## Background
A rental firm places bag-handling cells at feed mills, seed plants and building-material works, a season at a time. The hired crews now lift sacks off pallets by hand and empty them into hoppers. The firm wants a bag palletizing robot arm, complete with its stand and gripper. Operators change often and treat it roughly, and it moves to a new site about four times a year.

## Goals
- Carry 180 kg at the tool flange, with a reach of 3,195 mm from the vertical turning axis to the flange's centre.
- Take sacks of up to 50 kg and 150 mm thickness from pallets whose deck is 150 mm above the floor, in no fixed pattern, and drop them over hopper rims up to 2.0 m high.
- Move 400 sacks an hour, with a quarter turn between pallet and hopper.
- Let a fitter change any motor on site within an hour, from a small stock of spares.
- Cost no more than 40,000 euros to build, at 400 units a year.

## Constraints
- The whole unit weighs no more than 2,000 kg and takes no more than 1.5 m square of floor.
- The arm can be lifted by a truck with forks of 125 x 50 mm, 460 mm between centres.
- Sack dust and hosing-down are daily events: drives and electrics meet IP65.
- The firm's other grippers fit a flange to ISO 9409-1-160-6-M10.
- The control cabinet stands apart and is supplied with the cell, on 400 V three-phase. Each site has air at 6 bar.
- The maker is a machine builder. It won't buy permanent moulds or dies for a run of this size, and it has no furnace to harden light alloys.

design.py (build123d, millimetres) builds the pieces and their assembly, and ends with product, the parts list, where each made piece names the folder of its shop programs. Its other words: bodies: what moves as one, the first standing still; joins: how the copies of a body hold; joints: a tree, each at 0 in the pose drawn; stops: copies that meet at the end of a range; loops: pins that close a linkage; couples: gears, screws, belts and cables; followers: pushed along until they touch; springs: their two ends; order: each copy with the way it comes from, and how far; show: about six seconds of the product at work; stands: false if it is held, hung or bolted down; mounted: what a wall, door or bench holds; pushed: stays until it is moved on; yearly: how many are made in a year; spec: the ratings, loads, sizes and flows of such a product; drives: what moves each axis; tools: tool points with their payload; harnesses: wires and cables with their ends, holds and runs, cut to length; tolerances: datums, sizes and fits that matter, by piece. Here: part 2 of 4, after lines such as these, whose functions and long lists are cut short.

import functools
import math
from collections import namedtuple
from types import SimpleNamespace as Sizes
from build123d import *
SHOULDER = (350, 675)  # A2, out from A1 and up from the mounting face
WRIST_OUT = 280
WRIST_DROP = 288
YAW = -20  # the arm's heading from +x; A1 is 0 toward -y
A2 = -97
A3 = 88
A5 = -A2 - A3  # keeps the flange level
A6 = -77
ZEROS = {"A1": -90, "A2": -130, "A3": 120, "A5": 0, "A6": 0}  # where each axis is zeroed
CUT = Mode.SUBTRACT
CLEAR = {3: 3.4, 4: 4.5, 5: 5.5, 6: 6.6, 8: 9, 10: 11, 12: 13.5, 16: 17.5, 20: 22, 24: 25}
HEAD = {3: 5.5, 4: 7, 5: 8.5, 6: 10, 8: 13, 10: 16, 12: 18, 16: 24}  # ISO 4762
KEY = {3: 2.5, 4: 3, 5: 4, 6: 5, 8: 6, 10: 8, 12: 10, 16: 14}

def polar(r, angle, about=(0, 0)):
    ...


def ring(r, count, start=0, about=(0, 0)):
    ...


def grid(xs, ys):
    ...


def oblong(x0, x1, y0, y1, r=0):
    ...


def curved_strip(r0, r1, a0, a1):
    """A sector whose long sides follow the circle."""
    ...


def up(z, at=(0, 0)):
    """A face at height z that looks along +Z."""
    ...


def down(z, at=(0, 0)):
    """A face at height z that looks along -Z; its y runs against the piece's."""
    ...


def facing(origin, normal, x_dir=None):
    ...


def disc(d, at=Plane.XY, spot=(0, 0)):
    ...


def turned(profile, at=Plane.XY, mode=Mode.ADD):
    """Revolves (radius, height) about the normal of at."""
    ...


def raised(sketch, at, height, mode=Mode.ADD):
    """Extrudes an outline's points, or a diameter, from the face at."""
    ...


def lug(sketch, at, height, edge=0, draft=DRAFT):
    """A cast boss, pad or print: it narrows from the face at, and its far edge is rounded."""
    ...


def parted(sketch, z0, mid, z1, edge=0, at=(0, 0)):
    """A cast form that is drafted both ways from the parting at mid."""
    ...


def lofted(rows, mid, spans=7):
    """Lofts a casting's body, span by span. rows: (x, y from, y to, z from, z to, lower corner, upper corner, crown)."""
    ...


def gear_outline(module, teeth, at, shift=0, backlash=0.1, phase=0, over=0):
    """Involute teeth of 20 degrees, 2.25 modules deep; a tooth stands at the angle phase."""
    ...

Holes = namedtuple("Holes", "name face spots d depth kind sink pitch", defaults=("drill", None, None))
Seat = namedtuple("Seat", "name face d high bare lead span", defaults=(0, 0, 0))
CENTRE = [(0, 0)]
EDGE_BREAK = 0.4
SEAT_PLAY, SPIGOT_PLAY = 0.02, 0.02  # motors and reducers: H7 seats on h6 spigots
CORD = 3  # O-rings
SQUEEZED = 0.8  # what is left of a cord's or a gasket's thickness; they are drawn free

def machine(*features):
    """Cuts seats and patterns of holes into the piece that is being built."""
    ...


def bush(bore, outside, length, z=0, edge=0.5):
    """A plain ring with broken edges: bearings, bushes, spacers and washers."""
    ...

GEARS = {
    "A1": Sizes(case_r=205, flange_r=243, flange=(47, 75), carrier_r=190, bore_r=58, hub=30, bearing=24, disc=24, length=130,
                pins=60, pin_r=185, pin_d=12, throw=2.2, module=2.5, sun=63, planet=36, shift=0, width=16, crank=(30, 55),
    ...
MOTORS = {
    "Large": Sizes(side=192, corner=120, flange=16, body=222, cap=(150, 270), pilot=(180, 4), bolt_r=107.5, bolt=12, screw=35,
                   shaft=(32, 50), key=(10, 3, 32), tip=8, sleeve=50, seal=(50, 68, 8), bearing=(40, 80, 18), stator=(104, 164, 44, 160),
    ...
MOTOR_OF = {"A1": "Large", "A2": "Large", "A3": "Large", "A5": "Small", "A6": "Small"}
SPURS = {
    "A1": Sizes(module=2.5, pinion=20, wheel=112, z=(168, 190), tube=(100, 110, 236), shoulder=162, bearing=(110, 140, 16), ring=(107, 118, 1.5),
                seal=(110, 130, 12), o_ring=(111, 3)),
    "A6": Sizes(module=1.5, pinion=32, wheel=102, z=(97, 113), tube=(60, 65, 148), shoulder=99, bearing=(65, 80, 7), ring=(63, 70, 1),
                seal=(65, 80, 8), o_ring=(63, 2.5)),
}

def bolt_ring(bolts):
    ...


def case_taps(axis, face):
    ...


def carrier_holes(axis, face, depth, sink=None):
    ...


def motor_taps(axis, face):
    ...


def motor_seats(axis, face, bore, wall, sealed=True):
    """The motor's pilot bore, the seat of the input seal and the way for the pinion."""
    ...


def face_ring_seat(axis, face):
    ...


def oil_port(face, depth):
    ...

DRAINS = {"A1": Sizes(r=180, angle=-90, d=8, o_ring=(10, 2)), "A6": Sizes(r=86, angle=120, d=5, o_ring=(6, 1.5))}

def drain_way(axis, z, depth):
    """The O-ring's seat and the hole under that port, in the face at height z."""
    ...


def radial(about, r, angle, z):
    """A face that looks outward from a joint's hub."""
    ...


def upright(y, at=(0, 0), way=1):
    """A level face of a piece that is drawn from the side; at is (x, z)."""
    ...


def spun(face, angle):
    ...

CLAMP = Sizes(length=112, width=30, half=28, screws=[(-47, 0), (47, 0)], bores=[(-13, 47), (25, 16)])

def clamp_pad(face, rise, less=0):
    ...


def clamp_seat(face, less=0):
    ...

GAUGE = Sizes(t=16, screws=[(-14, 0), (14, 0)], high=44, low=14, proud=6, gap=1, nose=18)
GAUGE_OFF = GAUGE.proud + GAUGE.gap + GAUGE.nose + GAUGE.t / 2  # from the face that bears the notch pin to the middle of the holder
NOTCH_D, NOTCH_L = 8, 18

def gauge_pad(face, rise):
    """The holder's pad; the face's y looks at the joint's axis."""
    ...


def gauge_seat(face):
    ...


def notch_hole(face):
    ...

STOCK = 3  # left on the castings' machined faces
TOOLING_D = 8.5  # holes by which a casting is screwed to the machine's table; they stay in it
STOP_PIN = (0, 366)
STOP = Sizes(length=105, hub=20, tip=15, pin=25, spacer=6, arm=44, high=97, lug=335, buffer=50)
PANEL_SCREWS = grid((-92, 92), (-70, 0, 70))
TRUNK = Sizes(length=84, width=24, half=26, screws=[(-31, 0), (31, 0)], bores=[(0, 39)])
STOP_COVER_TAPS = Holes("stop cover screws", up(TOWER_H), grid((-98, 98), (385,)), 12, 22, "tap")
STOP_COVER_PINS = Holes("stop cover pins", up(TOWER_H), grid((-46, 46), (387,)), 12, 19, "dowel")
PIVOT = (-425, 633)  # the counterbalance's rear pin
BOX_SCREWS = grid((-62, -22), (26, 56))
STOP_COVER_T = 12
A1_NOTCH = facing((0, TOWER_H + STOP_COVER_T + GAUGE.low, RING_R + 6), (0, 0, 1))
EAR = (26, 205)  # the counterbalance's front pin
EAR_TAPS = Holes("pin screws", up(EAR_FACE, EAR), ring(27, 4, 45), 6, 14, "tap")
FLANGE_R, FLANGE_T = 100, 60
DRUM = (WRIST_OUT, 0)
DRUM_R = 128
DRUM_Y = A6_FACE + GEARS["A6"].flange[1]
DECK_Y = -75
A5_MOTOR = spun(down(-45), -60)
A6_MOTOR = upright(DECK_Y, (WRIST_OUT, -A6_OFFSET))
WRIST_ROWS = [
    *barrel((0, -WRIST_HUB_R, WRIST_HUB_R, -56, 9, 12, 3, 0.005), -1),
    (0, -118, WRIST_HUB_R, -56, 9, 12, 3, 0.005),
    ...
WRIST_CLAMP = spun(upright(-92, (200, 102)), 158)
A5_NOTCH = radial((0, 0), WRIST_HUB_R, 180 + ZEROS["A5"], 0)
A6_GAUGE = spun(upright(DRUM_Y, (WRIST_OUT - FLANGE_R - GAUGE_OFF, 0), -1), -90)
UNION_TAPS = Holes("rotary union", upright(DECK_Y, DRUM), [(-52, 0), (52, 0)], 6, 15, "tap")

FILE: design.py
POST_TAP = Holes("cable post", upright(DECK_Y, (WRIST_OUT - 46, 32)), CENTRE, 8, 18, "tap")
WRIST_CARRIER = carrier_holes("A5", down(-40), 40, (21, 13))
WRIST_OIL = [oil_port(Plane((WRIST_OUT + dx, -134, dz), (0, 1, 0), (dx, 0, dz)), 36) for dx, dz in (polar(132, 55), polar(132, -30))]
WRIST_TOOLING = Holes("tooling holes", up(10), ring(97, 6, 10), TOOLING_D, 76)
WRIST_JACKS = Holes("jacking holes", upright(-96, DRUM), [polar(114, angle) for angle in (15, -15, -75, -165)], 6.5, 74)
# Four pins share the torque with the screws. Their holes are reamed through the frame into its own carrier, and the motor covers them
WRIST_PIN, WRIST_PIN_PROUD = (10, 40), 14
WRIST_DOWELS = Holes("A5 carrier pins", A5_MOTOR, ring(62, 4, 25), WRIST_PIN[0], -A5_MOTOR.origin.Z, "ream")
WRIST_RIGHT = [Seat("A5 rim", up(6), 176, 4), Seat("A5 carrier", up(0), 2 * GEARS["A5"].carrier_r + SEAT_PLAY, 6, lead=6), face_ring_seat("A5", up(0))]
WRIST_LEFT = [Seat("A5 motor", A5_MOTOR, 164, 20), *motor_seats("A5", A5_MOTOR, 40, 46), motor_taps("A5", A5_MOTOR), WRIST_CARRIER, WRIST_DOWELS]
WRIST_UNDER = [
    Seat("A6 flange", upright(DRUM_Y, DRUM, -1), 2 * DRUM_R + 6, STOCK, bare=200),
    Seat("A6 case", upright(DRUM_Y + 33, DRUM, -1), 2 * GEARS["A6"].case_r + SEAT_PLAY, 33, bare=200, lead=33), case_taps("A6", upright(DRUM_Y, DRUM, -1)),
    *gauge_seat(A6_GAUGE),
]
WRIST_TOP = [
    Seat("deck", spun(upright(DECK_Y, (WRIST_OUT, -58)), 90), 150, STOCK, span=190),
    *motor_seats("A6", A6_MOTOR, 58, 68, sealed=False), motor_taps("A6", A6_MOTOR),
    Seat("tube seal", upright(DECK_Y - 20, DRUM), 80, 20, lead=20), Seat("tube way", upright(-112, DRUM), 68, 17),
    *clamp_seat(WRIST_CLAMP), UNION_TAPS, POST_TAP, notch_hole(A5_NOTCH),
]


@functools.cache
def wrist_form():
    with BuildPart() as form:
        lofted(WRIST_ROWS, 0)
        turned([(0, DRUM_Y - STOCK), (DRUM_R, DRUM_Y - STOCK), (DRUM_R, -96, 10), (0, -96)], spun(upright(0, DRUM), 90))
        add(parted(oblong(WRIST_OUT - 72, WRIST_OUT + 72, -178, DECK_Y + STOCK, 18), -168, 0, 54, 9))  # motor boss
        raised(oblong(WRIST_OUT - 62, WRIST_OUT + 62, -110, DECK_Y + STOCK - 1, 4), up(-162), 150)
        add(lug(curved_strip(106, 128, -82, -8), up(2), 36, 3))  # its ends meet the A5 buffers
        add(clamp_pad(WRIST_CLAMP, 26))
        add(gauge_pad(A6_GAUGE, 22))
    return form.part


@functools.cache
def wrist_cores():
    """The gear room with its bay under the motor, and the hollow of the web"""
    web = [(108, -150, 8, -48, 40, 10, 4, 0.005), (140, -158, -42, -62, 40, 10, 4, 0.005), (178, -162, -80, -82, 40, 10, 4, 0.005),
           (216, -162, -104, -102, 40, 10, 4, 0.005)]
    with BuildPart() as gear_room:
        turned([(0, -240), (102, -240), (102, -128, 8), (86, -108, 6), (0, -108)], upright(0, DRUM))
        raised(oblong(-54, 54, 60, 150, 14), upright(-152, DRUM), 46)
    with BuildPart() as hollow:
        lofted(web, 0, 2)
        raised(2 * DRUM_R + 4, upright(-200, DRUM), 200, CUT)
        raised(oblong(90, 170, -74, 30, 6), up(-16), 66, CUT)  # a bridge under the stop rib
    return [gear_room.part, hollow.part]


def make_wrist_frame():
    with BuildPart() as wrist:
        add(wrist_form())
        add(wrist_cores(), mode=CUT)
        machine(*WRIST_RIGHT, *WRIST_LEFT, *WRIST_UNDER, *WRIST_TOP, *WRIST_OIL, WRIST_TOOLING)
        machine(WRIST_JACKS)
    return wrist.part


# ---------------------------------------------------------------- standard parts
@functools.cache
def make_screw(d, length):
    """ISO 4762."""
    r, head = d / 2, HEAD[d] / 2
    with BuildPart() as screw:
        turned([(0, -length), (r - 0.5, -length), (r, 0.5 - length), (r, 0), (head, 0), (head, 0.9 * d), (head - 0.1 * d, d), (0, d)])
        raised(ring(KEY[d] / math.sqrt(3), 6), up(d), -0.55 * d, CUT)
    return screw.part


ANCHOR_L = 65


def make_anchor_bolt():
    """ISO 4017 M24."""
    with BuildPart() as bolt:
        raised(ring(36 / math.sqrt(3), 6), up(0), 15)
        turned([(0, 0), (18, 0), (21, 2), (21, 13), (18, 15), (0, 15)], mode=Mode.INTERSECT)
        turned([(0, -ANCHOR_L), (11.4, -ANCHOR_L), (12, 0.6 - ANCHOR_L), (12, 0), (0, 0)])
    return bolt.part


def make_round(profile):
    with BuildPart() as part:
        turned(profile)
    return part.part


def make_dowel(d, length):
    """ISO 2338."""
    r = d / 2
    return make_round([(0, 0), (r - 1, 0), (r, 1), (r, length - 1), (r - 1, length), (0, length)])


def make_o_ring(bore, cord):
    with BuildPart() as o_ring:
        Torus((bore + cord) / 2, cord / 2)
    return o_ring.part


LIP = 0.75  # a seal is drawn free, so far into the face that it presses on


def make_lip_seal(bore, outside, width):
    """DIN 3760, its lip toward +z."""
    r, rim = bore / 2, outside / 2
    return make_round([(r + 1.5, 0), (rim, 0), (rim, width), (rim - 2, width), (rim - 2, 2), (r + 3.2, 2), (r + 2.5, width - 1), (r - LIP, width - 1), (r - LIP, width - 3)])


@functools.cache
def make_bearing_ring(bore, outside, width, outer):
    """One ring of a rolling bearing; the inner one carries the track of its balls or rollers."""
    mid, ball = (bore + outside) / 4, min((outside - bore) / 7, 0.35 * width)
    r, gap = (outside / 2, 0.05) if outer else (bore / 2, 0)
    track = [(mid + gap, width / 2 + ball + gap), (mid + 0.7 * ball + gap, width / 2 + 0.6 * ball + gap), (mid + ball + gap, width / 2)]
    return make_round([(r, 0), (r, width), (mid + gap, width), *track, *[(x, width - z) for x, z in track[1::-1]], (mid + gap, 0)])


@functools.cache
def make_buffer(d, height, thread):
    """A stop buffer or rubber mount on its stud."""
    return make_round([(0, -thread - 2), (thread / 2, -thread - 2), (thread / 2, 0), (d / 2, 0), (d / 2 - 1, height, d / 5), (0, height)])


@functools.cache
def make_plug(d, length):
    """A DIN 906 plug or an ISO 4026 set screw."""
    with BuildPart() as plug:
        raised(d, up(0), -length)
        raised(ring(d / 2 / math.sqrt(3), 6), up(0), -length / 2, CUT)
    return plug.part


@functools.cache
def make_zeroing_cartridge():
    """An M8 x 1 guide under a screw cap; a spring holds its gauge pin back, which has 5 of travel along -z."""
    tip = -GAUGE.t - GAUGE.nose
    with BuildPart() as cartridge:
        turned([(0, tip), (1.5, tip + 1.5), (1.5, tip + 4), (3.2, tip + 4), (3.2, -GAUGE.t), (4, -GAUGE.t), (4, 0), (5.5, 0), (5.5, 9), (7, 9), (7, 30, 2), (0, 30)])
        raised(ring(12 / math.sqrt(3), 6), up(0), 7)
    return cartridge.part


# ---------------------------------------------------------------- cycloidal reducers (bought), insides
CRANK_ANGLES = (90, 210, 330)
CASE_TURN = {"A1": YAW, "A2": -A2, "A3": A3, "A5": A5, "A6": -A6}  # each case against its carrier, as posed
MOTOR_ON_CASE = ("A1", "A3", "A6")


def crank_r(g):
    return g.module * (g.sun + g.planet) / 2


def main_bearing(g):
    return round(2 * g.pin_r - 1.2 * g.bearing), 2 * g.pin_r + g.bearing, g.bearing


def disc_levels(g):
    return g.hub + g.bearing + 1, g.hub + g.bearing + g.disc + 2


def meshed(teeth, phase, angle, mate):
    """Where a tooth of the mate stands, when it lies at this angle from a gear with a tooth at phase."""
    return angle + 180 + (teeth * (angle - phase) - 180) / mate


def reduction(axis):
    """Turns of the sun for one turn of the joint, seen from the motor's link."""
    g = GEARS[axis]
    return g.pins * g.planet / g.sun + (axis in MOTOR_ON_CASE)


def ratio(axis):
    return reduction(axis) * (SPURS[axis].wheel / SPURS[axis].pinion if axis in SPURS else 1)


def case_holes(axis):
    g = GEARS[axis]
    return Holes("case screws", down(g.flange[0]), bolt_ring(g.case_bolts), CLEAR[g.case_bolts[2]], g.flange[1] - g.flange[0])


TUBE_FLANGE = (146, 8)
TUBE_HOLES = Holes("tube screws", down(-TUBE_FLANGE[1]), ring(66, 4, 45), CLEAR[6], TUBE_FLANGE[1])


def carrier_taps(axis):
    g = GEARS[axis]
    depth = g.hub - (5 if axis == "A2" else 1)  # A2's threads end blind in the carrier's rim, which has oil behind it
    return [Holes("output", down(0), bolt_ring(g.carrier_bolts), g.carrier_bolts[2], depth),
            *[Holes("tube", down(0), TUBE_HOLES.spots, 6, 14)] * (axis == "A1")]


def make_reducer_case(axis):
    g = GEARS[axis]
    (f0, f1), seat, spigot, root = g.flange, main_bearing(g)[1] / 2, g.case_r - SPIGOT_PLAY / 2, g.case_r - SQUEEZED * CORD
    low, high = g.hub + g.bearing, g.length - g.bearing
    with BuildPart() as case:
        turned([(g.carrier_r + 8, g.hub - 10), (g.case_r, g.hub - 10), (g.case_r, f0), (g.flange_r - 1, f0), (g.flange_r, f0 + 1), (g.flange_r, f1),
                (spigot, f1), (spigot, f1 + 8), (root, f1 + 8), (root, f1 + 12), (spigot, f1 + 12), (spigot, g.length - 1), (spigot - 1, g.length),
                (seat, g.length), (seat, high), (g.pin_r, high), (g.pin_r, low), (seat, low), (seat, g.hub + 1), (g.carrier_r + 8, g.hub + 1)])
        with BuildSketch(up(low + 0.5)):
            with PolarLocations(g.pin_r, g.pins):
                Circle(g.pin_d / 2)
        extrude(amount=high - low - 1)
        machine(case_holes(axis))
    return case.part


def post_r(g):
    return int(min(g.pin_r - g.pin_d / 2 - crank_r(g), crank_r(g) - g.bore_r) - 2 * g.throw - 6)


def make_reducer_carrier(axis):
    g = GEARS[axis]
    seat, pilot, low, high = main_bearing(g)[0] / 2, g.carrier_r - SPIGOT_PLAY / 2, g.hub + g.bearing, g.length - g.bearing
    with BuildPart() as carrier:
        turned([(g.bore_r, 0), (pilot - 1, 0), (pilot, 1), (pilot, g.hub - 1), (seat + 4, g.hub - 1), (seat + 4, g.hub), (seat, g.hub), (seat, low), (g.bore_r, low)])
        with BuildSketch(up(low)):
            with PolarLocations(crank_r(g), 3, 30):
                Circle(post_r(g))
        extrude(amount=high - low)
        turned(oblong(g.bore_r, seat, high, g.length))
        machine(Holes("cranks", up(g.length), ring(crank_r(g), 3, 90), g.crank[1], g.length - g.hub), *carrier_taps(axis))
        if axis == "A5":
            machine(WRIST_DOWELS._replace(depth=WRIST_DOWELS.depth + WRIST_PIN_PROUD + 1))
        if axis in DRAINS:
            raised(DRAINS[axis].d, up(0, polar(DRAINS[axis].r, DRAINS[axis].angle)), g.hub, CUT)
    return carrier.part


@functools.cache
def make_cycloid_disc(axis):
    g, lobes = GEARS[axis], []
    count = 12 * (g.pins - 1)
    for k in range(count + 1):
        t = 360 * k / count
        track = Vector(polar(g.pin_r, t)) - Vector(polar(g.throw, g.pins * t))
        normal = (Vector(polar(g.pin_r, t)) - Vector(polar(g.throw * g.pins, g.pins * t))).normalized()
        lobes.append(track - normal * (g.pin_d / 2 + 0.15))
    with BuildPart() as wheel:
        with BuildSketch():
            with BuildLine():
                for k in range(0, count, 12):
                    Spline(lobes[k:k + 13])
            make_face()
            Circle(g.bore_r + g.throw + 1, mode=CUT)
            with PolarLocations(crank_r(g), 3, 90):
                Circle(0.7 * g.crank[0] + 0.05, mode=CUT)
            with PolarLocations(crank_r(g), 3, 30):
                Circle(post_r(g) + g.throw + 1, mode=CUT)
        extrude(amount=g.disc)
    return wheel.part


@functools.cache
def make_crankshaft(axis):
    """Two opposed eccentrics with their needle cages, and the planet."""
    g, turn = GEARS[axis], CASE_TURN[axis]
    phase = meshed(g.sun, turn * (axis in MOTOR_ON_CASE), 90, g.planet) - g.pins * turn
    with BuildPart() as crank:
        raised(g.crank[0] - 0.06, up(g.hub + 0.2), g.length - g.hub + 2)
        for z, side in zip(disc_levels(g), (1, -1)):
            raised(1.4 * g.crank[0], up(z + 1, (side * g.throw, 0)), g.disc - 2)
        extrude(gear_outline(g.module, g.planet, up(g.length + 1.5), -g.shift, BACKLASH * g.module, phase), g.width, dir=(0, 0, 1))
    return crank.part


@functools.cache
def make_crank_bearing(axis):
    return bush(*GEARS[axis].crank, GEARS[axis].bearing)


# ---------------------------------------------------------------- servo motors (bought), insides
def motor_levels(m):
    """Front bearing, rear bearing, brake and resolver."""
    rear = m.stator[3] + 18
    return 6, rear, rear + m.bearing[2] + 2, rear + m.bearing[2] + m.brake[1] + 6


def motor_holes(m):
    return Holes("motor screws", up(m.flange), ring(m.bolt_r, 4, 45), CLEAR[m.bolt], m.flange)


SWIVEL = {"A1": 90, "A2": 180, "A3": 0, "A5": 0, "A6": 180}  # how each motor's angled connectors are turned
CONNECTORS = {23: Sizes(r=13, high=33, edge=8, mouth=facing((26, 0, 20), (1, 0, 0))),  # by their threads, M23 and M40
              40: Sizes(r=21, high=50, edge=4, mouth=facing((36, 0, 25), (1, 0, 0)))}


def connector_seat(m, which):
    """The seat of the power (0) or resolver (1) connector."""
    return facing((m.side / 2, *m.sockets[which]), (1, 0, 0))


@functools.cache
def make_motor_connector(size):
    c = CONNECTORS[size]
    with BuildPart() as connector:
        turned([(0, 0), (c.r + 1, 0), (c.r + 1, 4), (c.r, 4), (c.r, c.high, c.edge), (0, c.high)])
        raised(size, c.mouth, 4 - c.mouth.origin.X)
    return connector.part


@functools.cache
def make_motor_housing(size):
    m = MOTORS[size]
    half, seat, room = m.side / 2, m.bearing[1] / 2, m.stator[1] / 2
    front, rear, brake, resolver = motor_levels(m)
    notch = m.bolt_r / math.sqrt(2) - HEAD[m.bolt] / 2 - 3
    with BuildPart() as housing:
        raised(oblong(-half, half, -half, half), up(0), m.body)
        turned([(0, 0), (m.corner, 0), (m.corner, m.body - 16), (half - 4, m.body), (0, m.body)], mode=Mode.INTERSECT)
        for turn in range(0, 360, 90):
            raised([(notch, notch, HEAD[m.bolt]), (half + 1, notch - 14), (half + 1, half + 1), (notch - 14, half + 1)], spun(up(m.flange), turn), m.body, CUT)
            for z in (m.stator[2] - 8, m.stator[3] + 16):  # seams of the end shields
                raised(oblong(half - 1.5, half + 1, -half, half), spun(up(z), turn), 2, CUT)
        turned([(0, m.body), (m.cap[0] / 2, m.body), (m.cap[0] / 2 - 3, m.cap[1], 8), (12, m.cap[1]), (12, m.cap[1] + 3), (0, m.cap[1] + 3)])
        pilot = (m.pilot[0] - SPIGOT_PLAY) / 2
        turned([(0, 0), (pilot, 0), (pilot, 0.5 - m.pilot[1]), (pilot - 0.5, -m.pilot[1]), (0, -m.pilot[1])])
        lip, end = m.bearing[0] / 2 + 0.3, resolver + 16
        turned([(0, -5), (lip, -5), (lip, front), (seat, front), (seat, front + m.bearing[2]), (room, front + m.bearing[2]), (room, rear), (seat, rear),
                (seat, brake), (m.brake[0] / 2, brake), (m.brake[0] / 2, resolver - 4), (26, resolver - 4), (26, end), (0, end)], mode=CUT)
        machine(motor_holes(m))
    return housing.part


@functools.cache
def make_motor_stator(size):
    bore, outside, z0, z1 = MOTORS[size].stator
    with BuildPart() as stator:
        turned(oblong(bore / 2, outside / 2, z0, z1))
        turned(oblong(bore / 2 + 3, outside / 2 - 6, z0 - 14, z1 + 14, 5))  # winding heads
    return stator.part


@functools.cache
def make_motor_rotor(size):
    m = MOTORS[size]
    (d, length), journal, magnets, (wide, high, long) = m.shaft, m.bearing[0] / 2 - 0.03, m.stator[0] / 2 - 1, m.key
    resolver = motor_levels(m)[3]
    with BuildPart() as rotor:
        turned([(0, 24 - length), (m.tip / 2, 24 - length), (m.tip / 2, -length), (d / 2 - 1, -length), (d / 2 - 0.01, 1 - length), (d / 2 - 0.01, 0), (journal, 0),
                (journal, m.stator[2]), (magnets, m.stator[2]), (magnets, m.stator[3]), (journal, m.stator[3]), (journal, resolver - 2),
                (9.5, resolver - 2), (9.5, resolver + 15.7), (0, resolver + 15.7)])
        raised(oblong(d / 2 - 3, d / 2 + high, 0.01 - wide / 2, wide / 2 - 0.01), up(-7), -long)
    return rotor.part


# ---------------------------------------------------------------- pinions, centre gears, cable tubes, tool flange
SLEEVE_TOP = -6
# Each pinion's teeth, from and to, measured from its motor's face, and the length of its axial screw
PINIONS = {"A1": (-119, -93, 90), "A2": (-160, -142, 130), "A3": (-122, -106, 90), "A5": (-129, -115, 120), "A6": (-58, -38, 45)}


def pinion_teeth(axis):
    """Module, teeth and shift."""
    g = GEARS[axis]
    return (SPURS[axis].module, SPURS[axis].pinion, 0) if axis in SPURS else (g.module, g.sun, g.shift)


def pinion_blank(axis):
    """Outside and bore, upward. The neck gives the hob its run-out, a cone leads the sleeve into its seal, and the keyway ends in a relief."""
    m, (module, teeth, shift), (z0, z1, _) = MOTORS[MOTOR_OF[axis]], pinion_teeth(axis), PINIONS[axis]
    tip, neck, sleeve = module * (teeth / 2 + 1 + shift), math.floor(module * (teeth - 2.5 + 2 * shift) - 0.5) / 2, m.sleeve / 2
    floor, foot = -m.shaft[1], -m.shaft[1] - 10
    waist = [(neck, z1), (neck, foot - 1), (neck + 1, foot), (sleeve - 2, foot), (sleeve, foot + 5)] if neck < sleeve else [(sleeve, z1)]
    outside = [(tip - 0.5, z0), (tip, z0 + 0.5), (tip, z1), *waist, (sleeve, SLEEVE_TOP - 0.5), (sleeve - 0.5, SLEEVE_TOP)]
    hole, seat, (_, reach, end) = CLEAR[m.tip] / 2, m.shaft[0] / 2, keyway(axis)
    return outside, [(hole, z0), (hole, floor), (reach + 0.8, floor), (reach + 0.8, end), (seat, end), (seat, SLEEVE_TOP - 0.8), (seat + 0.8, SLEEVE_TOP)]


def keyway(axis):
    """DIN 6885: width, reach from the axis, and the level of its end."""
    m = MOTORS[MOTOR_OF[axis]]
    return m.key[0], m.shaft[0] / 2 + m.key[1] + 0.3, -m.key[2] - 9


def make_pinion(axis):
    (outside, bore), (module, teeth, shift), (z0, z1, _) = pinion_blank(axis), pinion_teeth(axis), PINIONS[axis]
    wide, reach, end = keyway(axis)
    with BuildPart() as pinion:
        turned(outside + bore[::-1])
        hobbed(module, teeth, shift, z0, z1)
        raised(oblong(0, reach, -wide / 2, wide / 2), up(end), -end, CUT)
    return pinion.part


BACKLASH = 0.02  # modules, off the teeth of each gear


def hobbed(module, teeth, shift, z0, z1):
    gaps = disc(module * (teeth + 5), up(z0)) - gear_outline(module, teeth, up(z0), shift, BACKLASH * module, over=0.1)
    extrude(gaps, z1 - z0, dir=(0, 0, 1), mode=CUT)


def sun_levels(axis):
    return GEARS[axis].length + 1, GEARS[axis].length + GEARS[axis].width + 2


# The centre gear hangs by a lip on its bearings' outer rings. The sun is pressed in under them and takes the torque by three cross pins.
SUN_SPIGOT = 12
SUN_PIN = (5, 12)
HUB_WALL = 8


def bearing_levels(axis):
    """The lower faces of the centre gear's two bearings, and the upper face of the pair."""
    return [SPURS[axis].shoulder + k * SPURS[axis].bearing[2] for k in range(3)]


def sun_pin_holes(axis):
    s = SPURS[axis]
    hub = s.bearing[1] / 2 + HUB_WALL
    return [Holes("cross pin", radial((0, 0), hub, angle, s.shoulder - 7), CENTRE, SUN_PIN[0], hub - GEARS[axis].bore_r, "ream") for angle in CRANK_ANGLES]


def centre_gear_blank(axis):
    s, (low, _, high) = SPURS[axis], bearing_levels(axis)
    wheel, hub, bottom, top = s.module * (s.wheel / 2 + 1), s.bearing[1] / 2 + HUB_WALL, low - SUN_SPIGOT, high + 2.5
    seat, lip = s.bearing[1] / 2 - 0.005, s.bearing[1] / 2 - (s.bearing[1] - s.bearing[0]) / 10  # M6
    return ([(hub, bottom), (hub, s.z[0]), (wheel, s.z[0]), (wheel, s.z[1]), (hub, s.z[1]), (hub, top)],
            [(seat + 0.8, bottom), (seat, bottom + 0.8), (seat, high), (lip, high), (lip, top)])


def sun_blank(axis):
    g, s, (z0, z1) = GEARS[axis], SPURS[axis], sun_levels(axis)
    tip, spigot, bore, relief = g.module * (g.sun / 2 + 1), s.bearing[1] / 2 + 0.015, g.bore_r + 1, centre_gear_blank(axis)[1][-1][0]
    return ([(tip - 0.5, z0), (tip, z0 + 0.5), (tip, z1), (spigot - 0.5, z1), (spigot - 0.5, s.shoulder - SUN_SPIGOT + 1), (spigot, s.shoulder - SUN_SPIGOT + 1),
             (spigot, s.shoulder - 0.5), (spigot - 0.3, s.shoulder)], [(bore, z0), (bore, s.shoulder - 1), (relief, s.shoulder - 1), (relief, s.shoulder)])


def make_centre_gear(axis):
    s = SPURS[axis]
    with BuildPart() as gear:
        add(make_hollow(centre_gear_blank(axis)))
        hobbed(s.module, s.wheel, 0, *s.z)
        machine(*sun_pin_holes(axis))
    return gear.part


def make_sun_gear(axis):
    with BuildPart() as gear:
        add(make_hollow(sun_blank(axis)))
        hobbed(GEARS[axis].module, GEARS[axis].sun, 0, *sun_levels(axis))
        machine(*sun_pin_holes(axis))
    return gear.part


TUBE_RING_Z = 9


def tube_profile(axis):
    """Foot, body with its O-ring in the carrier's bore, shoulder, ground g6 seat of bearings and seal, groove of the retaining ring."""
    s, (shoulder, _, clip) = SPURS[axis], bearing_levels(axis)
    (bore, outside, top), cord, z0 = s.tube, s.o_ring[1], -TUBE_FLANGE[1] if axis == "A1" else -12
    r, tight, body, root = outside / 2 - 0.01, outside / 2 + 0.045, GEARS[axis].bore_r - 0.015, GEARS[axis].bore_r - SQUEEZED * cord
    low, high, groove, clip_top = TUBE_RING_Z - 0.7 * cord, TUBE_RING_Z + 0.7 * cord, s.ring[0] / 2, clip + s.ring[2] + 0.1
    foot = [(TUBE_FLANGE[0] / 2, z0), (TUBE_FLANGE[0] / 2, 0), (body, 0)] if axis == "A1" else [(r - 0.5, z0), (tight, z0 + 1.5), (tight, 0.5), (body, 0.5)]
    return ([*foot, (body, low), (root, low), (root, high), (body, high), (body, shoulder), (r, shoulder),
             (r, clip), (groove, clip), (groove, clip_top), (r, clip_top), (r, top - 3), (r - 1, top)],
            [(bore / 2 + 1, z0), (bore / 2, z0 + 1), (bore / 2, top - 1), (bore / 2 + 1, top)])


def make_hollow(profile):
    outside, bore = profile
    return make_round(outside + bore[::-1])


def make_cable_tube(axis):
    with BuildPart() as tube:
        add(make_hollow(tube_profile(axis)))
        if axis == "A1":
            machine(TUBE_HOLES)
    return tube.part


# ISO 9409-1-160-6-M10: 160 circle, 100 H7 centring bore, 200 h8 rim, 10 H7 dowel hole
# A waist joins the tool's disc to the reducer's, and a web above the bore turns the rotary union
FLANGE_DISC, FLANGE_WEB = 22, (FLANGE_T - 18, FLANGE_T - 12)
FLANGE = ([(FLANGE_R - 1, 0), (FLANGE_R, 1), (FLANGE_R, FLANGE_DISC - 1), (FLANGE_R - 1, FLANGE_DISC), (74, FLANGE_DISC), (74, FLANGE_T - FLANGE_DISC),
           (FLANGE_R - 1, FLANGE_T - FLANGE_DISC), (FLANGE_R, FLANGE_T - FLANGE_DISC + 1), (FLANGE_R, FLANGE_T + 3), (FLANGE_R - 1, FLANGE_T + 4)],
          [(50.8, 0), (50, 0.8), (50, 8), (50.5, 8.5), (50.5, FLANGE_WEB[0]), (20, FLANGE_WEB[0]), (20, FLANGE_WEB[1]), (32.5, FLANGE_WEB[1]),
           (32.5, FLANGE_T - 0.5), (33, FLANGE_T), (92, FLANGE_T), (92, FLANGE_T + 3.5), (92.5, FLANGE_T + 4)])
FLANGE_TAPS = Holes("tool screws", down(0), ring(80, 6, 30), 10, FLANGE_DISC, "tap through")
FLANGE_DOWEL = Holes("dowel", down(0), [(80, 0)], 10, 12, "dowel")
FLANGE_CARRIER = carrier_holes("A6", down(0), FLANGE_T, (15, FLANGE_T - 13))
A6_NOTCH = radial((0, 0), FLANGE_R, 180 - ZEROS["A6"], DRUM_Y + WRIST_DROP - GAUGE.high)
FLANGE_OIL = Holes("oil plug M10x1", radial((0, 0), FLANGE_R, DRAINS["A6"].angle, FLANGE_T - 11), CENTRE, 10, 11, "tap", pitch=1)
FLANGE_DRAIN = drain_way("A6", FLANGE_T, 12)


def make_tool_flange():
    with BuildPart() as flange:
        add(make_hollow(FLANGE))
        raised(UNION_DRIVE, up(FLANGE_WEB[0]), FLANGE_WEB[1] - FLANGE_WEB[0], CUT)
        machine(FLANGE_TAPS, FLANGE_DOWEL, FLANGE_CARRIER, FLANGE_OIL, notch_hole(A6_NOTCH))
        machine(*FLANGE_DRAIN)
    return flange.part


# A bought rotary union with slip rings hangs in the A6 tube, so no line is twisted; z runs up from the wrist's deck
UNION = Sizes(d=56, length=160, flange=8, flats=46, end=-WRIST_DROP - DECK_Y + 20, port=12)  # its ports end above the centring bore
UNION_DRIVE = oblong(-UNION.d / 2 - 1, UNION.d / 2 + 1, -UNION.flats / 2 - 0.2, UNION.flats / 2 + 0.2, 12)  # the opening in the flange's web
UNION_PORTS = dict(zip(("air", "tool", "vision"), ring(14, 3)))
UNION_HOLES = Holes("screws", up(UNION.flange), UNION_TAPS.spots, CLEAR[6], UNION.flange)


def make_union_stator():
    with BuildPart() as stator:
        raised([(75, 0, 10), (0, 37, 33), (-75, 0, 10), (0, -37, 33)], up(0), UNION.flange)
        turned([(15, -UNION.length), (UNION.d / 2, -UNION.length), (UNION.d / 2, 0), (20, 0), (20, -10), (15, -10)])
        for spot in UNION_PORTS.values():
            raised(16, up(UNION.flange, spot), UNION.port)
        machine(UNION_HOLES)
    return stator.part


def make_union_rotor():
    """The tool flange turns it by two flats."""
    with BuildPart() as rotor:
        turned([(0, UNION.end), (UNION.d / 2, UNION.end), (UNION.d / 2, -UNION.length - 0.2), (14.97, -UNION.length - 0.2),
                (14.97, -10), (19.8, -10), (19.8, -0.2), (0, -0.2)])
        raised(oblong(-UNION.d, UNION.d, -UNION.flats / 2, UNION.flats / 2), up(0), UNION.end, Mode.INTERSECT)
        for spot in UNION_PORTS.values():
            raised(16, up(UNION.end, spot), -UNION.port)
    return rotor.part


# ---------------------------------------------------------------- flat pieces
# windows: outlines that are cut with the edge; holes of the kind "drill" are cut with them, the others are drilled.
# broken: the chamfer on the cut edges that a hand meets.
Plate = namedtuple("Plate", "edge t windows holes broken", defaults=((), (), 0))


def make_plate(plate):
    with BuildPart() as part:
        raised(plate.edge, up(0), plate.t)
        for window in plate.windows:
            raised(window, up(0), plate.t, CUT)
        if plate.holes:
            machine(*plate.holes)
        if plate.broken:
            faces = part.faces().filter_by(Axis.Z).sort_by(Axis.Z)
            chamfer([*faces[0].edges(), *faces[-1].edges()], plate.broken)
    return part.part


def centred(length, width, r=0, at=(0, 0)):
    return oblong(at[0] - length / 2, at[0] + length / 2, at[1] - width / 2, at[1] + width / 2, r)


def through(name, spots, thread, t):
    return Holes(name, up(t), spots, CLEAR[thread], t)


# ---------------------------------------------------------------- trailing stop of A1, zeroing gauges
STOP_PIVOT = Seat("pivot", up(-0.5), STOP.pin + 0.1, STOP.high + 0.5, lead=STOP.high + 0.5)
STOP_PIN_L = 140
A1_GAUGE = spun(up(STOP_COVER_T, (0, A1_NOTCH.origin.Z + GAUGE_OFF)), 180)
STOP_COVER = Plate([(-116, 402, 12), (-116, 316, 12), (-30, 262, 12), (30, 262, 12), (116, 316, 12), (116, 402, 12)], STOP_COVER_T, holes=[
    through("screws", STOP_COVER_TAPS.spots, 12, STOP_COVER_T), Holes("pins", up(STOP_COVER_T), STOP_COVER_PINS.spots, 12, STOP_COVER_T, "ream"),
    Holes("stop pin", up(STOP_COVER_T), [STOP_PIN], STOP.pin, STOP_COVER_T, "ream"), Holes("gauge holder", A1_GAUGE, GAUGE.screws, 6, STOP_COVER_T, "tap through")])


def stop_lever_plan():
    """Two flanks that touch the hub and the tip."""
    taper = math.asin((STOP.hub - STOP.tip) / STOP.length)
    wide, narrow = STOP.hub * math.tan(math.pi / 4 + taper / 2), STOP.tip * math.tan(math.pi / 4 - taper / 2)
    return [(-wide, STOP.hub, STOP.hub), (-narrow, -STOP.length - STOP.tip, STOP.tip), (narrow, -STOP.length - STOP.tip, STOP.tip), (wide, STOP.hub, STOP.hub)]


STOP_POSTS = [((0, 0), 2 * STOP.hub - 1), ((0, -STOP.length), 2 * STOP.tip - 1)]  # hub and peg


def make_stop_lever():
    with BuildPart() as lever:
        raised(stop_lever_plan(), up(0), STOP.arm)
        for spot, d in STOP_POSTS:
            raised(d, up(0, spot), STOP.high)
        machine(STOP_PIVOT)
    return lever.part


GAUGE_FOOT = 10


def gauge_holder(high):
    """A T that stands on y = 0, with the cartridge so high above it."""
    half = [(20, 0), (20, GAUGE_FOOT, 1), (7.5, GAUGE_FOOT, 1), (7.5, high + 7, 6)]
    return Plate(half + [(-x, *rest) for x, *rest in half[::-1]], GAUGE.t, holes=[
        Holes("screws", facing((0, GAUGE_FOOT, GAUGE.t / 2), (0, 1, 0)), GAUGE.screws, 6.2, GAUGE_FOOT),
        Holes("cartridge M8x1", up(GAUGE.t), [(0, high)], 8, GAUGE.t, "tap through", pitch=1)])


GAUGE_HOLDER, LOW_GAUGE_HOLDER = gauge_holder(GAUGE.high), gauge_holder(GAUGE.low)
# The notch is a cone, so the pin may be pressed in at any turn.
NOTCH_PIN = [(0, -NOTCH_L), (NOTCH_D / 2 - 0.5, -NOTCH_L), (NOTCH_D / 2 + 0.02, 1.5 - NOTCH_L), (NOTCH_D / 2 + 0.02, -0.5), (NOTCH_D / 2 - 0.5, 0), (2.6, 0), (0, -1.5)]

# ---------------------------------------------------------------- counterbalance (origin on the rear pin, X along the rod)
EAR_AT = polar(math.hypot(*EAR), math.degrees(math.atan2(EAR[1], EAR[0])) - A2, SHOULDER)
SPAN = math.dist(PIVOT, EAR_AT)
SLOPE = math.degrees(math.atan2(EAR_AT[1] - PIVOT[1], EAR_AT[0] - PIVOT[0]))
BORE, ROD_D = 60, 36  # oil at 150 to 210 bar on the rod's side, against nitrogen charged to 125, pulls with 27 to 38 kN
REAR_BEARING, FRONT_BEARING = (50, 80, 40), (35, 62, 36)
BARREL_X, BARREL_L = 58, 327
EYE_SPIGOT = (BORE + 2, 6)  # centres the barrel and backs the root of its bevel weld
BARREL = ([(32, 0), (38, 6), (38, BARREL_L - 1), (37, BARREL_L)],
          [(EYE_SPIGOT[0] / 2, 0), (EYE_SPIGOT[0] / 2, 10), (BORE / 2, 12), (BORE / 2, BARREL_L - 2), (BORE / 2 + 0.6, BARREL_L)])
EYE_W, EYE_PLAY = 80, 0.06
CYLINDER_EYE = [(-64, 64, 63), (-64, -64, 63), (30, -64, 50), (BARREL_X, -45), (BARREL_X, 45), (30, 64, 50)]
CYLINDER_EYE_SEATS = [Seat("mouth", up(EYE_W - 20), 98, 20), Seat("bearing", up(20), REAR_BEARING[1] - 0.05, 40, lead=40), Seat("way", down(21), 72, 21)]
EYE_END = facing((BARREL_X, 0, EYE_W / 2), (1, 0, 0))
BREATHER = Holes("breather", EYE_END.offset(EYE_SPIGOT[1]), [(-24, 0)], 6, 21, "blind")
BREATHER_SEAT = Seat("breather filter", facing((BARREL_X - 13, -44, EYE_W / 2), (0, -1, 0)), 18, 16)
BREATHER_TAP = Holes("breather filter M10x1", BREATHER_SEAT.face, CENTRE, 10, 18, "tap", pitch=1)
MANIFOLD_X, MANIFOLD_T, MANIFOLD_END = 373, 50, 124
MANIFOLD = [(-30, -MANIFOLD_END, 12), (30, -MANIFOLD_END, 12), (30, -62, 20), (52, -30, 30), (52, 30, 30), (30, 62, 20),
            (30, MANIFOLD_END, 12), (-30, MANIFOLD_END, 12), (-30, 62, 20), (-52, 30, 30), (-52, -30, 30), (-30, -62, 20)]
VESSEL_PORTS = Holes("accumulator ports M18x1.5", down(0), [(0, -106), (0, 106)], 18, 20, "tap", pitch=1.5)
GALLERIES = [Holes("gallery", facing((0, side * MANIFOLD_END, 28), (0, side, 0)), CENTRE, 8.5, MANIFOLD_END - BORE / 2 + 1) for side in (-1, 1)]
GALLERY_TAPS = [Holes("gallery plug M10x1", gallery.face, CENTRE, 10, 12, "tap", pitch=1) for gallery in GALLERIES]
GAUGE_PORT = Holes("gauge port M10x1", facing((-30, 88, 28), (-1, 0, 0)), CENTRE, 10, 24, "tap", pitch=1)
BLEED_PORT = Holes("bleed plug M10x1", facing((-52, 0, 21), (-1, 0, 0)), CENTRE, 10, 20, "tap", pitch=1)
GLAND_TAPS = Holes("gland screws", up(MANIFOLD_T), ring(41, 6), 8, 16, "tap")
MANIFOLD_SEATS = [Seat("barrel", down(12), 76.05, 12, lead=12), Seat("gland", up(11), BORE + 0.6, 39, lead=39)]

GLAND_T, ROD_WAY = 12, ROD_D / 2 + 0.03
ROD_SEAL, WIPER = (46, 7), (44, 7)  # outside and width; the seal's groove is 1 wider
CAP_PILOT, CAP_L, CAP_NECK = 3, 32, 30
CUFF = Sizes(z=15, length=4.5, wall=1.5, squeeze=0.25)  # of the rod cover, under band clamps on the cap's neck and on the rod's end
GLAND = ([(29.5, -14), (30.27, -12), (30.27, -9), (27.9, -9), (27.9, -5), (30.27, -5), (30.27, 0), (50, 0), (50, GLAND_T)],
         [(ROD_WAY, -14), (ROD_WAY, 1), (ROD_SEAL[0] / 2, 1), (ROD_SEAL[0] / 2, GLAND_T - 0.5), (ROD_SEAL[0] / 2 + 0.5, GLAND_T)])
# The cap's pilot closes the seal's groove and leaves it 0.1 to the rod.
GLAND_CAP = ([(ROD_SEAL[0] / 2 - 0.02, -CAP_PILOT), (ROD_SEAL[0] / 2 - 0.02, 0), (49.5, 0), (50, 0.5), (50, 5), (49, 6), (CAP_NECK, 6),
              (CAP_NECK, CAP_L - 1), (CAP_NECK - 1, CAP_L)],
             [(ROD_D / 2 + 0.1, -CAP_PILOT), (ROD_D / 2 + 0.1, CAP_L - WIPER[1]), (WIPER[0] / 2, CAP_L - WIPER[1]), (WIPER[0] / 2, CAP_L - 0.6), (WIPER[0] / 2 + 0.6, CAP_L)])
GLAND_HOLES, GLAND_CAP_HOLES = (through("gland screws", GLAND_TAPS.spots, 8, t) for t in (GLAND_T, 6))
ROD_L, SHANK = 386, 76
PISTON_STUD, PISTON_SEAT = 33, 9  # length of the rod's stud, and depth of its pilot's seat in the piston
# A pilot, f7 in H7, centres the piston and bears the O-ring in a closed groove. This ring and the gland's are of 90 Shore A
PILOT_D, PILOT_L = 26, PISTON_SEAT - 0.5
PILOT_R = PILOT_D / 2 - 0.015
PILOT_GROOVE = Sizes(r=10.6, z=-6, width=4)
STUD_RELIEF = -PILOT_L - 4  # where the stud's thread ends
ROD_STUD = [(10.5, -PISTON_STUD), (12, 1.5 - PISTON_STUD), (12, STUD_RELIEF), (10.4, STUD_RELIEF), (10.4, -PILOT_L)]
ROD_PILOT = [(PILOT_R - 0.5, -PILOT_L), (PILOT_R, 0.5 - PILOT_L), (PILOT_R, PILOT_GROOVE.z), (PILOT_GROOVE.r, PILOT_GROOVE.z),
             *[(r, PILOT_GROOVE.z + PILOT_GROOVE.width) for r in (PILOT_GROOVE.r, PILOT_R)], (PILOT_R, 0)]
ROD_SHOULDER = [(17, 0), (ROD_D / 2, 3)]
ROD = [(0, -PISTON_STUD), *ROD_STUD, *ROD_PILOT, *ROD_SHOULDER,
       (ROD_D / 2, ROD_L - 3), (17, ROD_L), (10.4, ROD_L), (10.4, ROD_L + 5), (12, ROD_L + 5), (12, ROD_L + 26.5), (10.5, ROD_L + 28), (0, ROD_L + 28)]
PISTON_L = 34
PISTON_R = BORE / 2 - 0.2
GUIDE_RING = (57, 5.6)  # bore and width
PISTON_GROOVES = [(GUIDE_RING[0] / 2, 4, GUIDE_RING[1]), (25, 13, 8), (GUIDE_RING[0] / 2, PISTON_L - 4 - GUIDE_RING[1], GUIDE_RING[1])]  # radius, from, width
# A cone of just under 20 degrees, its edges rounded, leads the O-ring into its seat (ISO 3601-2).
PISTON = ([(29, 0), (PISTON_R, 2), *[p for r, z, wide in PISTON_GROOVES for p in ((PISTON_R, z), (r, z), (r, z + wide), (PISTON_R, z + wide))],
           (PISTON_R, PISTON_L - 2), (29, PISTON_L)],
          [(12, 0), (12, PISTON_L - PISTON_SEAT), (PILOT_D / 2, PISTON_L - PISTON_SEAT), (PILOT_D / 2, PISTON_L - 2), (PILOT_D / 2 + 0.7, PISTON_L)])
ROD_EYE = [(42, -42, 41), (42, 42, 41), (-24, 42, 30), (-50, 24, 20), (-SHANK, 24), (-SHANK, -24), (-50, -24, 20), (-24, -42, 30)]
ROD_EYE_W = 38
ROD_EYE_SEAT = Seat("bearing", up(-0.5), FRONT_BEARING[1] - 0.05, ROD_EYE_W + 0.5, lead=ROD_EYE_W + 0.5)
ROD_EYE_TAP = Holes("rod M24x2", facing((-SHANK, 0, ROD_EYE_W / 2), (-1, 0, 0)), CENTRE, 24, 32, "tap", pitch=2)
ROD_EYE_LOCK = Holes("set screw", facing((16 - SHANK, 24, ROD_EYE_W / 2), (0, 1, 0)), CENTRE, 8, 14, "tap through")
REAR_PIN = [(0, -54), (24, -54), (25.045, -51), (25.045, 0), (31, 0), (31, 26), (25, 26), (25, 65), (24, 66), (0, 66)]
REAR_PIN_TAP = Holes("retainer", up(66), CENTRE, 16, 28, "tap")
RETAINER = ([(31, 0), (31, 1), (43, 1), (43, 7), (42, 8)], [(CLEAR[16] / 2, 0), (CLEAR[16] / 2, 8)])
FRONT_PIN = [(0, -101), (16.5, -101), (17.49, -98), (17.49, 0), (35, 0), (35, 5), (34, 6), (0, 6)]
FRONT_PIN_HOLES = through("pin screws", EAR_TAPS.spots, 6, 6)


def along_rod(x):
    return Plane((x, 0, 0), (0, 0, -1), (1, 0, 0)).location


def make_cylinder_eye():
    with BuildPart() as eye:
        raised(CYLINDER_EYE, up(0), EYE_W)
        raised(EYE_SPIGOT[0] - EYE_PLAY, EYE_END, EYE_SPIGOT[1])
        machine(*CYLINDER_EYE_SEATS, BREATHER, BREATHER_SEAT)
        machine(BREATHER_TAP)
    return eye.part


def make_manifold():
    with BuildPart() as manifold:
        raised(MANIFOLD, up(0), MANIFOLD_T)
        for feature in (*MANIFOLD_SEATS, GLAND_TAPS, *GALLERY_TAPS, *GALLERIES, VESSEL_PORTS, GAUGE_PORT, BLEED_PORT):
            machine(feature)
    return manifold.part


def make_gland(profile, holes):
    with BuildPart() as gland:
        add(make_hollow(profile))
        machine(holes)
    return gland.part


def make_rod_eye():
    with BuildPart() as eye:
        raised(ROD_EYE, up(0), ROD_EYE_W)
        machine(ROD_EYE_SEAT, ROD_EYE_TAP)
        machine(ROD_EYE_LOCK)
    return eye.part


def make_pin(profile, *holes):
    with BuildPart() as pin:
        turned(profile)
        machine(*holes)
    return pin.part


@functools.cache
def make_accumulator():
    with BuildPart() as vessel:
        turned([(0, -14), (9, -14), (9, 0), (17, 0), (17, 20), (63, 32, 44), (63, 93), (65, 95), (65, 99), (63, 101), (63, 162, 44),
                (16, 174), (16, 188, 3), (0, 188)])
        raised(ring(23, 6), up(0), 14)
    return vessel.part


def make_filling_coupling():
    with BuildPart() as coupling:
        turned([(0, -8), (5, -8), (5, 0), (7, 0), (7, 14), (10, 14), (10, 36, 2), (0, 36)])
        raised(ring(17 / math.sqrt(3), 6), up(0), 8)
    return coupling.part


def make_breather_filter():
    with BuildPart() as breather:
        turned([(0, -8), (5, -8), (5, 0), (6.5, 0), (6.5, 22), (5, 36, 2), (0, 36)])
        raised(ring(14 / math.sqrt(3), 6), up(16), 6)
    return breather.part


def make_rod_seal():
    """A U-cup as fitted, its heel on z = 0; free, each lip stands 0.6 further out."""
    r, w, h = ROD_D / 2, (ROD_SEAL[0] - ROD_D) / 2, ROD_SEAL[1]
    flank = [(0.3, 1), (0.12, 1), (0, 0.82), (0.05, 0.4), (0.02, 0.06), (0.07, 0)]
    return make_round([(r + w / 2, 0.55 * h, 0.1 * w), *[(r + x * w, z * h) for x, z in flank], *[(r + w - x * w, z * h) for x, z in flank[::-1]]])


def make_wiper():
    r, (outside, width) = ROD_D / 2, WIPER
    return make_round([(r + 0.5, 0), (outside / 2, 0), (outside / 2, width), (r + 2, width), (r - 0.4, width + 3), (r - 0.4, width + 1)])


def make_rod_cover():
    cuff, end, wall, rear, front = CUFF.z, ROD_COVER_END, CUFF.wall, CAP_NECK - CUFF.squeeze, ROD_D / 2 - CUFF.squeeze
    step = (end - cuff - 12) / 12
    folds = [(46 if k % 2 else 36, cuff + 6 + k * step) for k in range(13)]
    outside = [(CAP_NECK + wall, cuff), (CAP_NECK + wall, cuff + CUFF.length), (36, cuff + CUFF.length), *folds,
               (36, end - CUFF.length), (ROD_D / 2 + wall, end - CUFF.length), (ROD_D / 2 + wall, end)]
    return make_hollow((outside, [(rear, cuff), (rear, cuff + 6), *[(r - 3, z) for r, z in folds], (front, end - 6), (front, end)]))


def make_gauge():
    return make_round([(0, -10), (5, -10), (5, 0), (9, 0), (9, 14), (33, 14, 3), (33, 42), (35, 42), (35, 47), (28, 47), (28, 46), (30, 46), (30, 44), (0, 44)])


# ---------------------------------------------------------------- cable clamps, connector panel, resolver box
def clamp_holes(clamp):
    return Holes("screws", facing((0, clamp.half, clamp.width / 2), (0, 1, 0)), clamp.screws, CLEAR[8], clamp.half)


def clamp_edge(clamp):
    """One half, seen along the cables; y = 0 is the split."""
    grooves = [p for x, d in clamp.bores for p in ((x - d / 2, 0), (x - d / 2, d / 2, d / 2), (x + d / 2, d / 2, d / 2), (x + d / 2, 0))]
    return [(-clamp.length / 2, 0), *grooves, (clamp.length / 2, 0), (clamp.length / 2, clamp.half, 3), (-clamp.length / 2, clamp.half, 3)]


def make_clamp_half(clamp):
    with BuildPart() as half:
        raised(clamp_edge(clamp), up(0), clamp.width)
        machine(clamp_holes(clamp))
    return half.part


@functools.cache
def make_tie_mount():
    """A bar for a cable tie, on a post with an M8 stud."""
    with BuildPart() as mount:
        raised(8, up(0), -10)
        raised(ring(8, 6), up(0), 24)
        raised(8, facing((-16, 0, 24), (1, 0, 0)), 32)
    return mount.part


CABLE_POST_L = 100


def make_cable_post():
    """A hexagon spacer, M8 male and female."""
    with BuildPart() as post:
        raised(ring(17 / math.sqrt(3), 6), up(0), CABLE_POST_L)
        raised(8, up(0), -14)
        raised(8, up(CABLE_POST_L), -14, CUT)
    return post.part


def clamp_halves(clamp, pad):
    return [pad * Pos(0, -side * clamp.width / 2, clamp.half) * Rot(-90 * side, 0, 0) for side in (1, -1)]


# Steel cover plates, as in DIN 3015, spread the screws' force over the plastic.
COVER_T = 3
CLAMP_COVER, TRUNK_COVER = (Plate(centred(c.length - 2, c.width, 3), COVER_T, holes=[through("screws", c.screws, 8, COVER_T)]) for c in (CLAMP, TRUNK))


def clamp_screws(clamp, pad):
    return [pad * Pos(*spot, 2 * clamp.half + COVER_T) for spot in clamp.screws]


PANEL_T, GASKET_T = 4, 2
MOTOR_SOCKET_AT = (0, 8)
MOTOR_SOCKET_SCREWS = grid((-65, 65), (-16, 16))  # heavy-duty housing, size 24 B
PANEL_EARTH = Holes("earth screw", down(0, (40, 50)), CENTRE, 5, PANEL_T, "tap through")  # on bare metal
ROUND_SOCKETS = {"data": (-51, -42), "tool": (-17, -42), "vision": (17, -42), "air": (51, -42)}
SOCKET_TAPS = Holes("socket screws", up(PANEL_T, MOTOR_SOCKET_AT), MOTOR_SOCKET_SCREWS, 4, PANEL_T, "tap through")
CONNECTOR_PANEL = Plate(centred(204, 170, 8), PANEL_T, [centred(112, 36, 3, MOTOR_SOCKET_AT)],
                        [through("screws", PANEL_SCREWS, 6, PANEL_T), Holes("sockets", up(PANEL_T), list(ROUND_SOCKETS.values()), 20.4, PANEL_T), SOCKET_TAPS, PANEL_EARTH])
PANEL_GASKET = Plate(CONNECTOR_PANEL.edge, GASKET_T, [centred(156, 136, 16)], [through("screws", PANEL_SCREWS, 6, GASKET_T)])


def make_motor_socket():
    with BuildPart() as socket:
        raised(centred(140, 43.4, 5), up(0), 4)
        raised(centred(120, 43, 6), up(4), 25)
        raised(centred(111, 34, 3), up(16), 13, CUT)
        raised(centred(104, 34, 2), up(0), -8)
        for side in (-1, 1):  # locking levers
            raised(centred(86, 5, 2, (0, side * 23)), up(12), 28)
        machine(through("screws", MOTOR_SOCKET_SCREWS, 4, 4))
    return socket.part


@functools.cache
def make_bulkhead(mouth):
    """A panel socket or air union with an M20 x 1.5 body."""
    with BuildPart() as socket:
        turned([(0, -12), (10, -12), (10, 0), (11, 0), (11, 24), (mouth / 2, 24), (mouth / 2, 10), (0, 10)])
        raised(ring(14.5, 6, 30), up(0), 6)
    return socket.part


@functools.cache
def make_bulkhead_nut():
    with BuildPart() as nut:
        raised(ring(13.8, 6, 30), up(0), -4)
        raised(20, up(0), -4, CUT)
    return nut.part


BOX = Sizes(length=200, width=150, high=62, wall=10, floor=10)
BOX_ROOM = centred(BOX.length - 2 * BOX.wall, BOX.width - 2 * BOX.wall, 10.5)
GLAND_YS = [21 * (k - 2.5) for k in range(6)]
BOARD_Z = BOX.floor + 12
# Micro-Fit 3.0 sockets: six ways on one peg for data and 24 V, eight ways on two for each resolver, so the two kinds can't be swapped.
SOCKET_PEG_YS = [GLAND_YS[0], *(y + side for y in GLAND_YS[1:] for side in (-2.35, 2.35))]
BOARD = Plate(oblong(-24, 86, -63, 63, 8), 1.6, holes=[Holes("screws", up(1.6), [(2, -42), (2, 0), (2, 42), (79, -56), (79, 56)], 3.2, 1.6),
                                                       Holes("socket pegs", up(1.6), grid((-19.3,), SOCKET_PEG_YS), 3, 1.6)])
DATA_NETS = ("+24V", "GND", "TX_P", "TX_N", "RX_P", "RX_N")
RESOLVER_NETS = ("EXC", "EXC_LO", "SIN", "SIN_LO", "COS", "COS_LO", "TEMP")
BOX_HOLES = through("box screws", BOX_SCREWS, 6, BOX.floor)
STANDOFF_TAPS = Holes("standoffs", up(BOX.floor), BOARD.holes[0].spots, 3, 7, "tap")
LID_TAPS = Holes("lid screws", up(BOX.high), grid((-92, 92), (-67, 67)), 5, 14, "tap")
BOX_GLANDS = Holes("cable glands M12x1.5", facing((-BOX.length / 2, 0, BOARD_Z + 6), (-1, 0, 0)), [(y, 0) for y in GLAND_YS], 12, BOX.wall + 1, "tap through", pitch=1.5)
BOX_LID = Plate(centred(BOX.length, BOX.width, 10), 4, holes=[through("screws", LID_TAPS.spots, 5, 4)])
LID_GASKET = Plate(BOX_LID.edge, 1, [BOX_ROOM], [through("screws", LID_TAPS.spots, 5, 1)])


def make_resolver_box():
    with BuildPart() as box:
        raised(BOX_LID.edge, up(0), BOX.high)
        raised(BOX_ROOM, up(BOX.floor), BOX.high, CUT)
        machine(BOX_HOLES, STANDOFF_TAPS, LID_TAPS, BOX_GLANDS)
    return box.part


@functools.cache
def make_standoff():
    with BuildPart() as standoff:
        raised(ring(5.5 / math.sqrt(3), 6), up(0), 12)
        raised(3, up(0), -6)
        raised(3, up(12), -8, CUT)
    return standoff.part


@functools.cache
def make_cable_gland():
    with BuildPart() as gland:
        turned([(0, -8), (6, -8), (6, 0), (7, 0), (7, 20, 3), (0, 20)])
        raised(ring(15 / math.sqrt(3), 6, 30), up(0), 5)
        raised(5.5, up(-8), 28, CUT)
    return gland.part


# ---------------------------------------------------------------- suction tool (origin on the flange, X toward the camera)
TOOL_L, TOOL_W, TOOL_H = 340, 220, 470  # between the end plates
TOP_T, SIDE_T, END_T = 15, 12, 8
SIDE_H = TOOL_H - TOP_T - SIDE_T
SIDE_Y = (TOOL_W - SIDE_T) / 2
END_SCREW_DROPS = (36, 62, 88, 276, 314, 396, 432)
DECK_SCREWS = grid((-130, 0, 130), (-SIDE_Y, SIDE_Y))
TOP_SCREWS = grid((-140, -60, 60, 140), (-SIDE_Y, SIDE_Y))
POST_L, POSTS = 116, grid((-32, 32), (-84, 84))
GUIDES = grid((-94, 94), (-72, 72))
MOUNTS = grid((-60, 60), (-80, 0, 80))
GUIDE_Z = -TOOL_H - POST_L - SIDE_T
SPRING_L, FLOAT = 43, 25  # the head gives way by so much when it lands on a bag
FLOAT_Z = GUIDE_Z - SPRING_L - SIDE_T
MOUNT_H = 48
HEAD_L, HEAD_W, HEAD_H, FOAM_T = 380, 290, 54, 25
HEAD_Z = FLOAT_Z - MOUNT_H - HEAD_H
TIE_AT = (-46, -240)
VALVE_AT, IO_AT = (0, -30), (-110, 30)
UNIT_SCREWS = [(-22, 0), (22, 0)]
VALVE_PORTS = [(up(48, (0, 30)), 20), (down(-12, (0, -6)), 20), (up(44, (0, -32)), 10)]  # air in, air out, coil
IO_PORTS = [(up(44, (0, y)), 14) for y in (-30, 0, 30)]
EJECTOR_PORTS = [(facing((0, -117, 18), (0, -1, 0)), 20), (facing((0, 118, 18), (0, 1, 0)), 30)]  # air in, silencer
SWITCH_AT = (-160, 0)

TOOL_TOP_HOLES = [Holes("flange screws", down(0), FLANGE_TAPS.spots, CLEAR[10], TOP_T), through("side screws", TOP_SCREWS, 6, TOP_T),
                  Holes("dowel", up(TOP_T), FLANGE_DOWEL.spots, 10, 10.5, "dowel")]
SPIGOT = (99.9, 6)
LINE_WAY = 80  # lets the plugs of the rotary union through
TOOL_SIDE = Plate(
    oblong(-TOOL_L / 2, TOOL_L / 2, -TOP_T - SIDE_H, -TOP_T), SIDE_T,
    [*[centred(70, 70, 10, (-105, -z)) for z in (85, 205, 325)], centred(50, 44, 12, (110, -110))],
    [through("tie bar", [TIE_AT], 6, SIDE_T),
     Holes("top", facing((0, -TOP_T, SIDE_T / 2), (0, 1, 0)), [(x, 0) for x, _ in TOP_SCREWS[::2]], 6, 18, "tap"),
     Holes("bottom", facing((0, -TOP_T - SIDE_H, SIDE_T / 2), (0, -1, 0)), [(x, 0) for x, _ in DECK_SCREWS[::2]], 6, 16, "tap"),
     *[Holes("end", facing((side * TOOL_L / 2, 0, SIDE_T / 2), (side, 0, 0)), [(-z, 0) for z in END_SCREW_DROPS], 6, 14, "tap") for side in (-1, 1)]], EDGE_BREAK)
BRACKET_SCREWS, CAMERA_SCREWS = grid((84,), (-20, -60)), grid((146,), (-16, -56))
TOOL_END = Plate(oblong(-TOOL_W / 2, TOOL_W / 2, -TOOL_H, 0, 2), END_T, holes=[
    through("side screws", grid((-SIDE_Y, SIDE_Y), [-z for z in END_SCREW_DROPS]) + [(0, SIDE_T / 2 - TOOL_H)], 6, END_T),
    Holes("bracket and spare threads", up(END_T), [*BRACKET_SCREWS, *grid((-20, 20), (-392, -428)), *grid((-42, 42), (-330,)), (0, -240), *grid((8, 38), (-152,))],
          6, END_T, "tap through")], broken=EDGE_BREAK)
TOOL_DECK = Plate(centred(TOOL_L, TOOL_W), SIDE_T, [centred(30, 40, 14, (0, -36)), centred(24, 40, 11, (-150, -28))], [
    through("side screws", DECK_SCREWS, 6, SIDE_T), through("posts", POSTS, 8, SIDE_T),
    *[Holes("end", facing((side * TOOL_L / 2, 0, SIDE_T / 2), (side, 0, 0)), CENTRE, 6, 14, "tap") for side in (-1, 1)],
    *[Holes("unit screws", up(SIDE_T, at), UNIT_SCREWS, 4, SIDE_T, "tap through") for at in (VALVE_AT, IO_AT)]], EDGE_BREAK)
GUIDE_PLATE = Plate(centred(230, 214, 4), SIDE_T, [centred(150, 90, 20)], [through("posts", POSTS, 8, SIDE_T), through("key way", [p for p in MOUNTS if p[1]], 16, SIDE_T),
                    Holes("bushes", up(SIDE_T), GUIDES, 20, SIDE_T, "ream")])
FLOAT_PLATE = Plate(GUIDE_PLATE.edge, SIDE_T, [centred(50, 140, 20)], [through("guide rods", GUIDES, 8, SIDE_T), through("mounts", MOUNTS, 8, SIDE_T)])
CAMERA_BRACKET = Plate(oblong(74, 174, -80, 0, 4), 15, [centred(15, 42, 7, (SIDE_Y, -49))], [through("screws", BRACKET_SCREWS + CAMERA_SCREWS, 6, 15)])
GUIDE_ROD_L = SPRING_L + SIDE_T + 2
GUIDE_ROD = [(0, 0), (7.3, 0), (7.97, 1.5), (7.97, GUIDE_ROD_L), (13, GUIDE_ROD_L), (13, GUIDE_ROD_L + 7), (12, GUIDE_ROD_L + 8), (0, GUIDE_ROD_L + 8)]
GUIDE_ROD_TAP = Holes("screw", down(0), CENTRE, 8, 16, "tap")
CHAMBER = centred(HEAD_L - 28, HEAD_W - 28, 24)
CHAMBER_H = 30
SIEVE_SCREWS = grid((-150, 0, 150), (-138, 138)) + grid((-183, 183), (-60, 60))
HEAD_TAPS = Holes("sieve screws", down(0), SIEVE_SCREWS, 5, 12, "tap")
HEAD_PORTS = [Holes("mounts", up(HEAD_H), MOUNTS, 8, 13, "tap"), Holes("ejector screws", up(HEAD_H), UNIT_SCREWS, 4, 12, "tap"),
              Holes("vacuum port", up(HEAD_H), CENTRE, 20, HEAD_H - CHAMBER_H),
              Holes("switch port M10x1", up(HEAD_H), [SWITCH_AT], 10, HEAD_H - CHAMBER_H, "tap through", pitch=1)]
SIEVE_T = 6  # it spans the chamber under the full vacuum
SIEVE = Plate(centred(HEAD_L, HEAD_W, 12), SIEVE_T, broken=EDGE_BREAK,
              holes=[through("screws", SIEVE_SCREWS, 5, SIEVE_T), Holes("air", up(SIEVE_T), grid(range(-90, 91, 30), (-45, -15, 15, 45)), 10, SIEVE_T)])
HEAD_GASKET = Plate(SIEVE.edge, 1, [CHAMBER], [through("screws", SIEVE_SCREWS, 5, 1)])
EJECTOR_GASKET = Plate(centred(56, 210, 4), 1, holes=[through("screws", UNIT_SCREWS, 4, 1), Holes("vacuum port", up(1), CENTRE, 20, 1)])
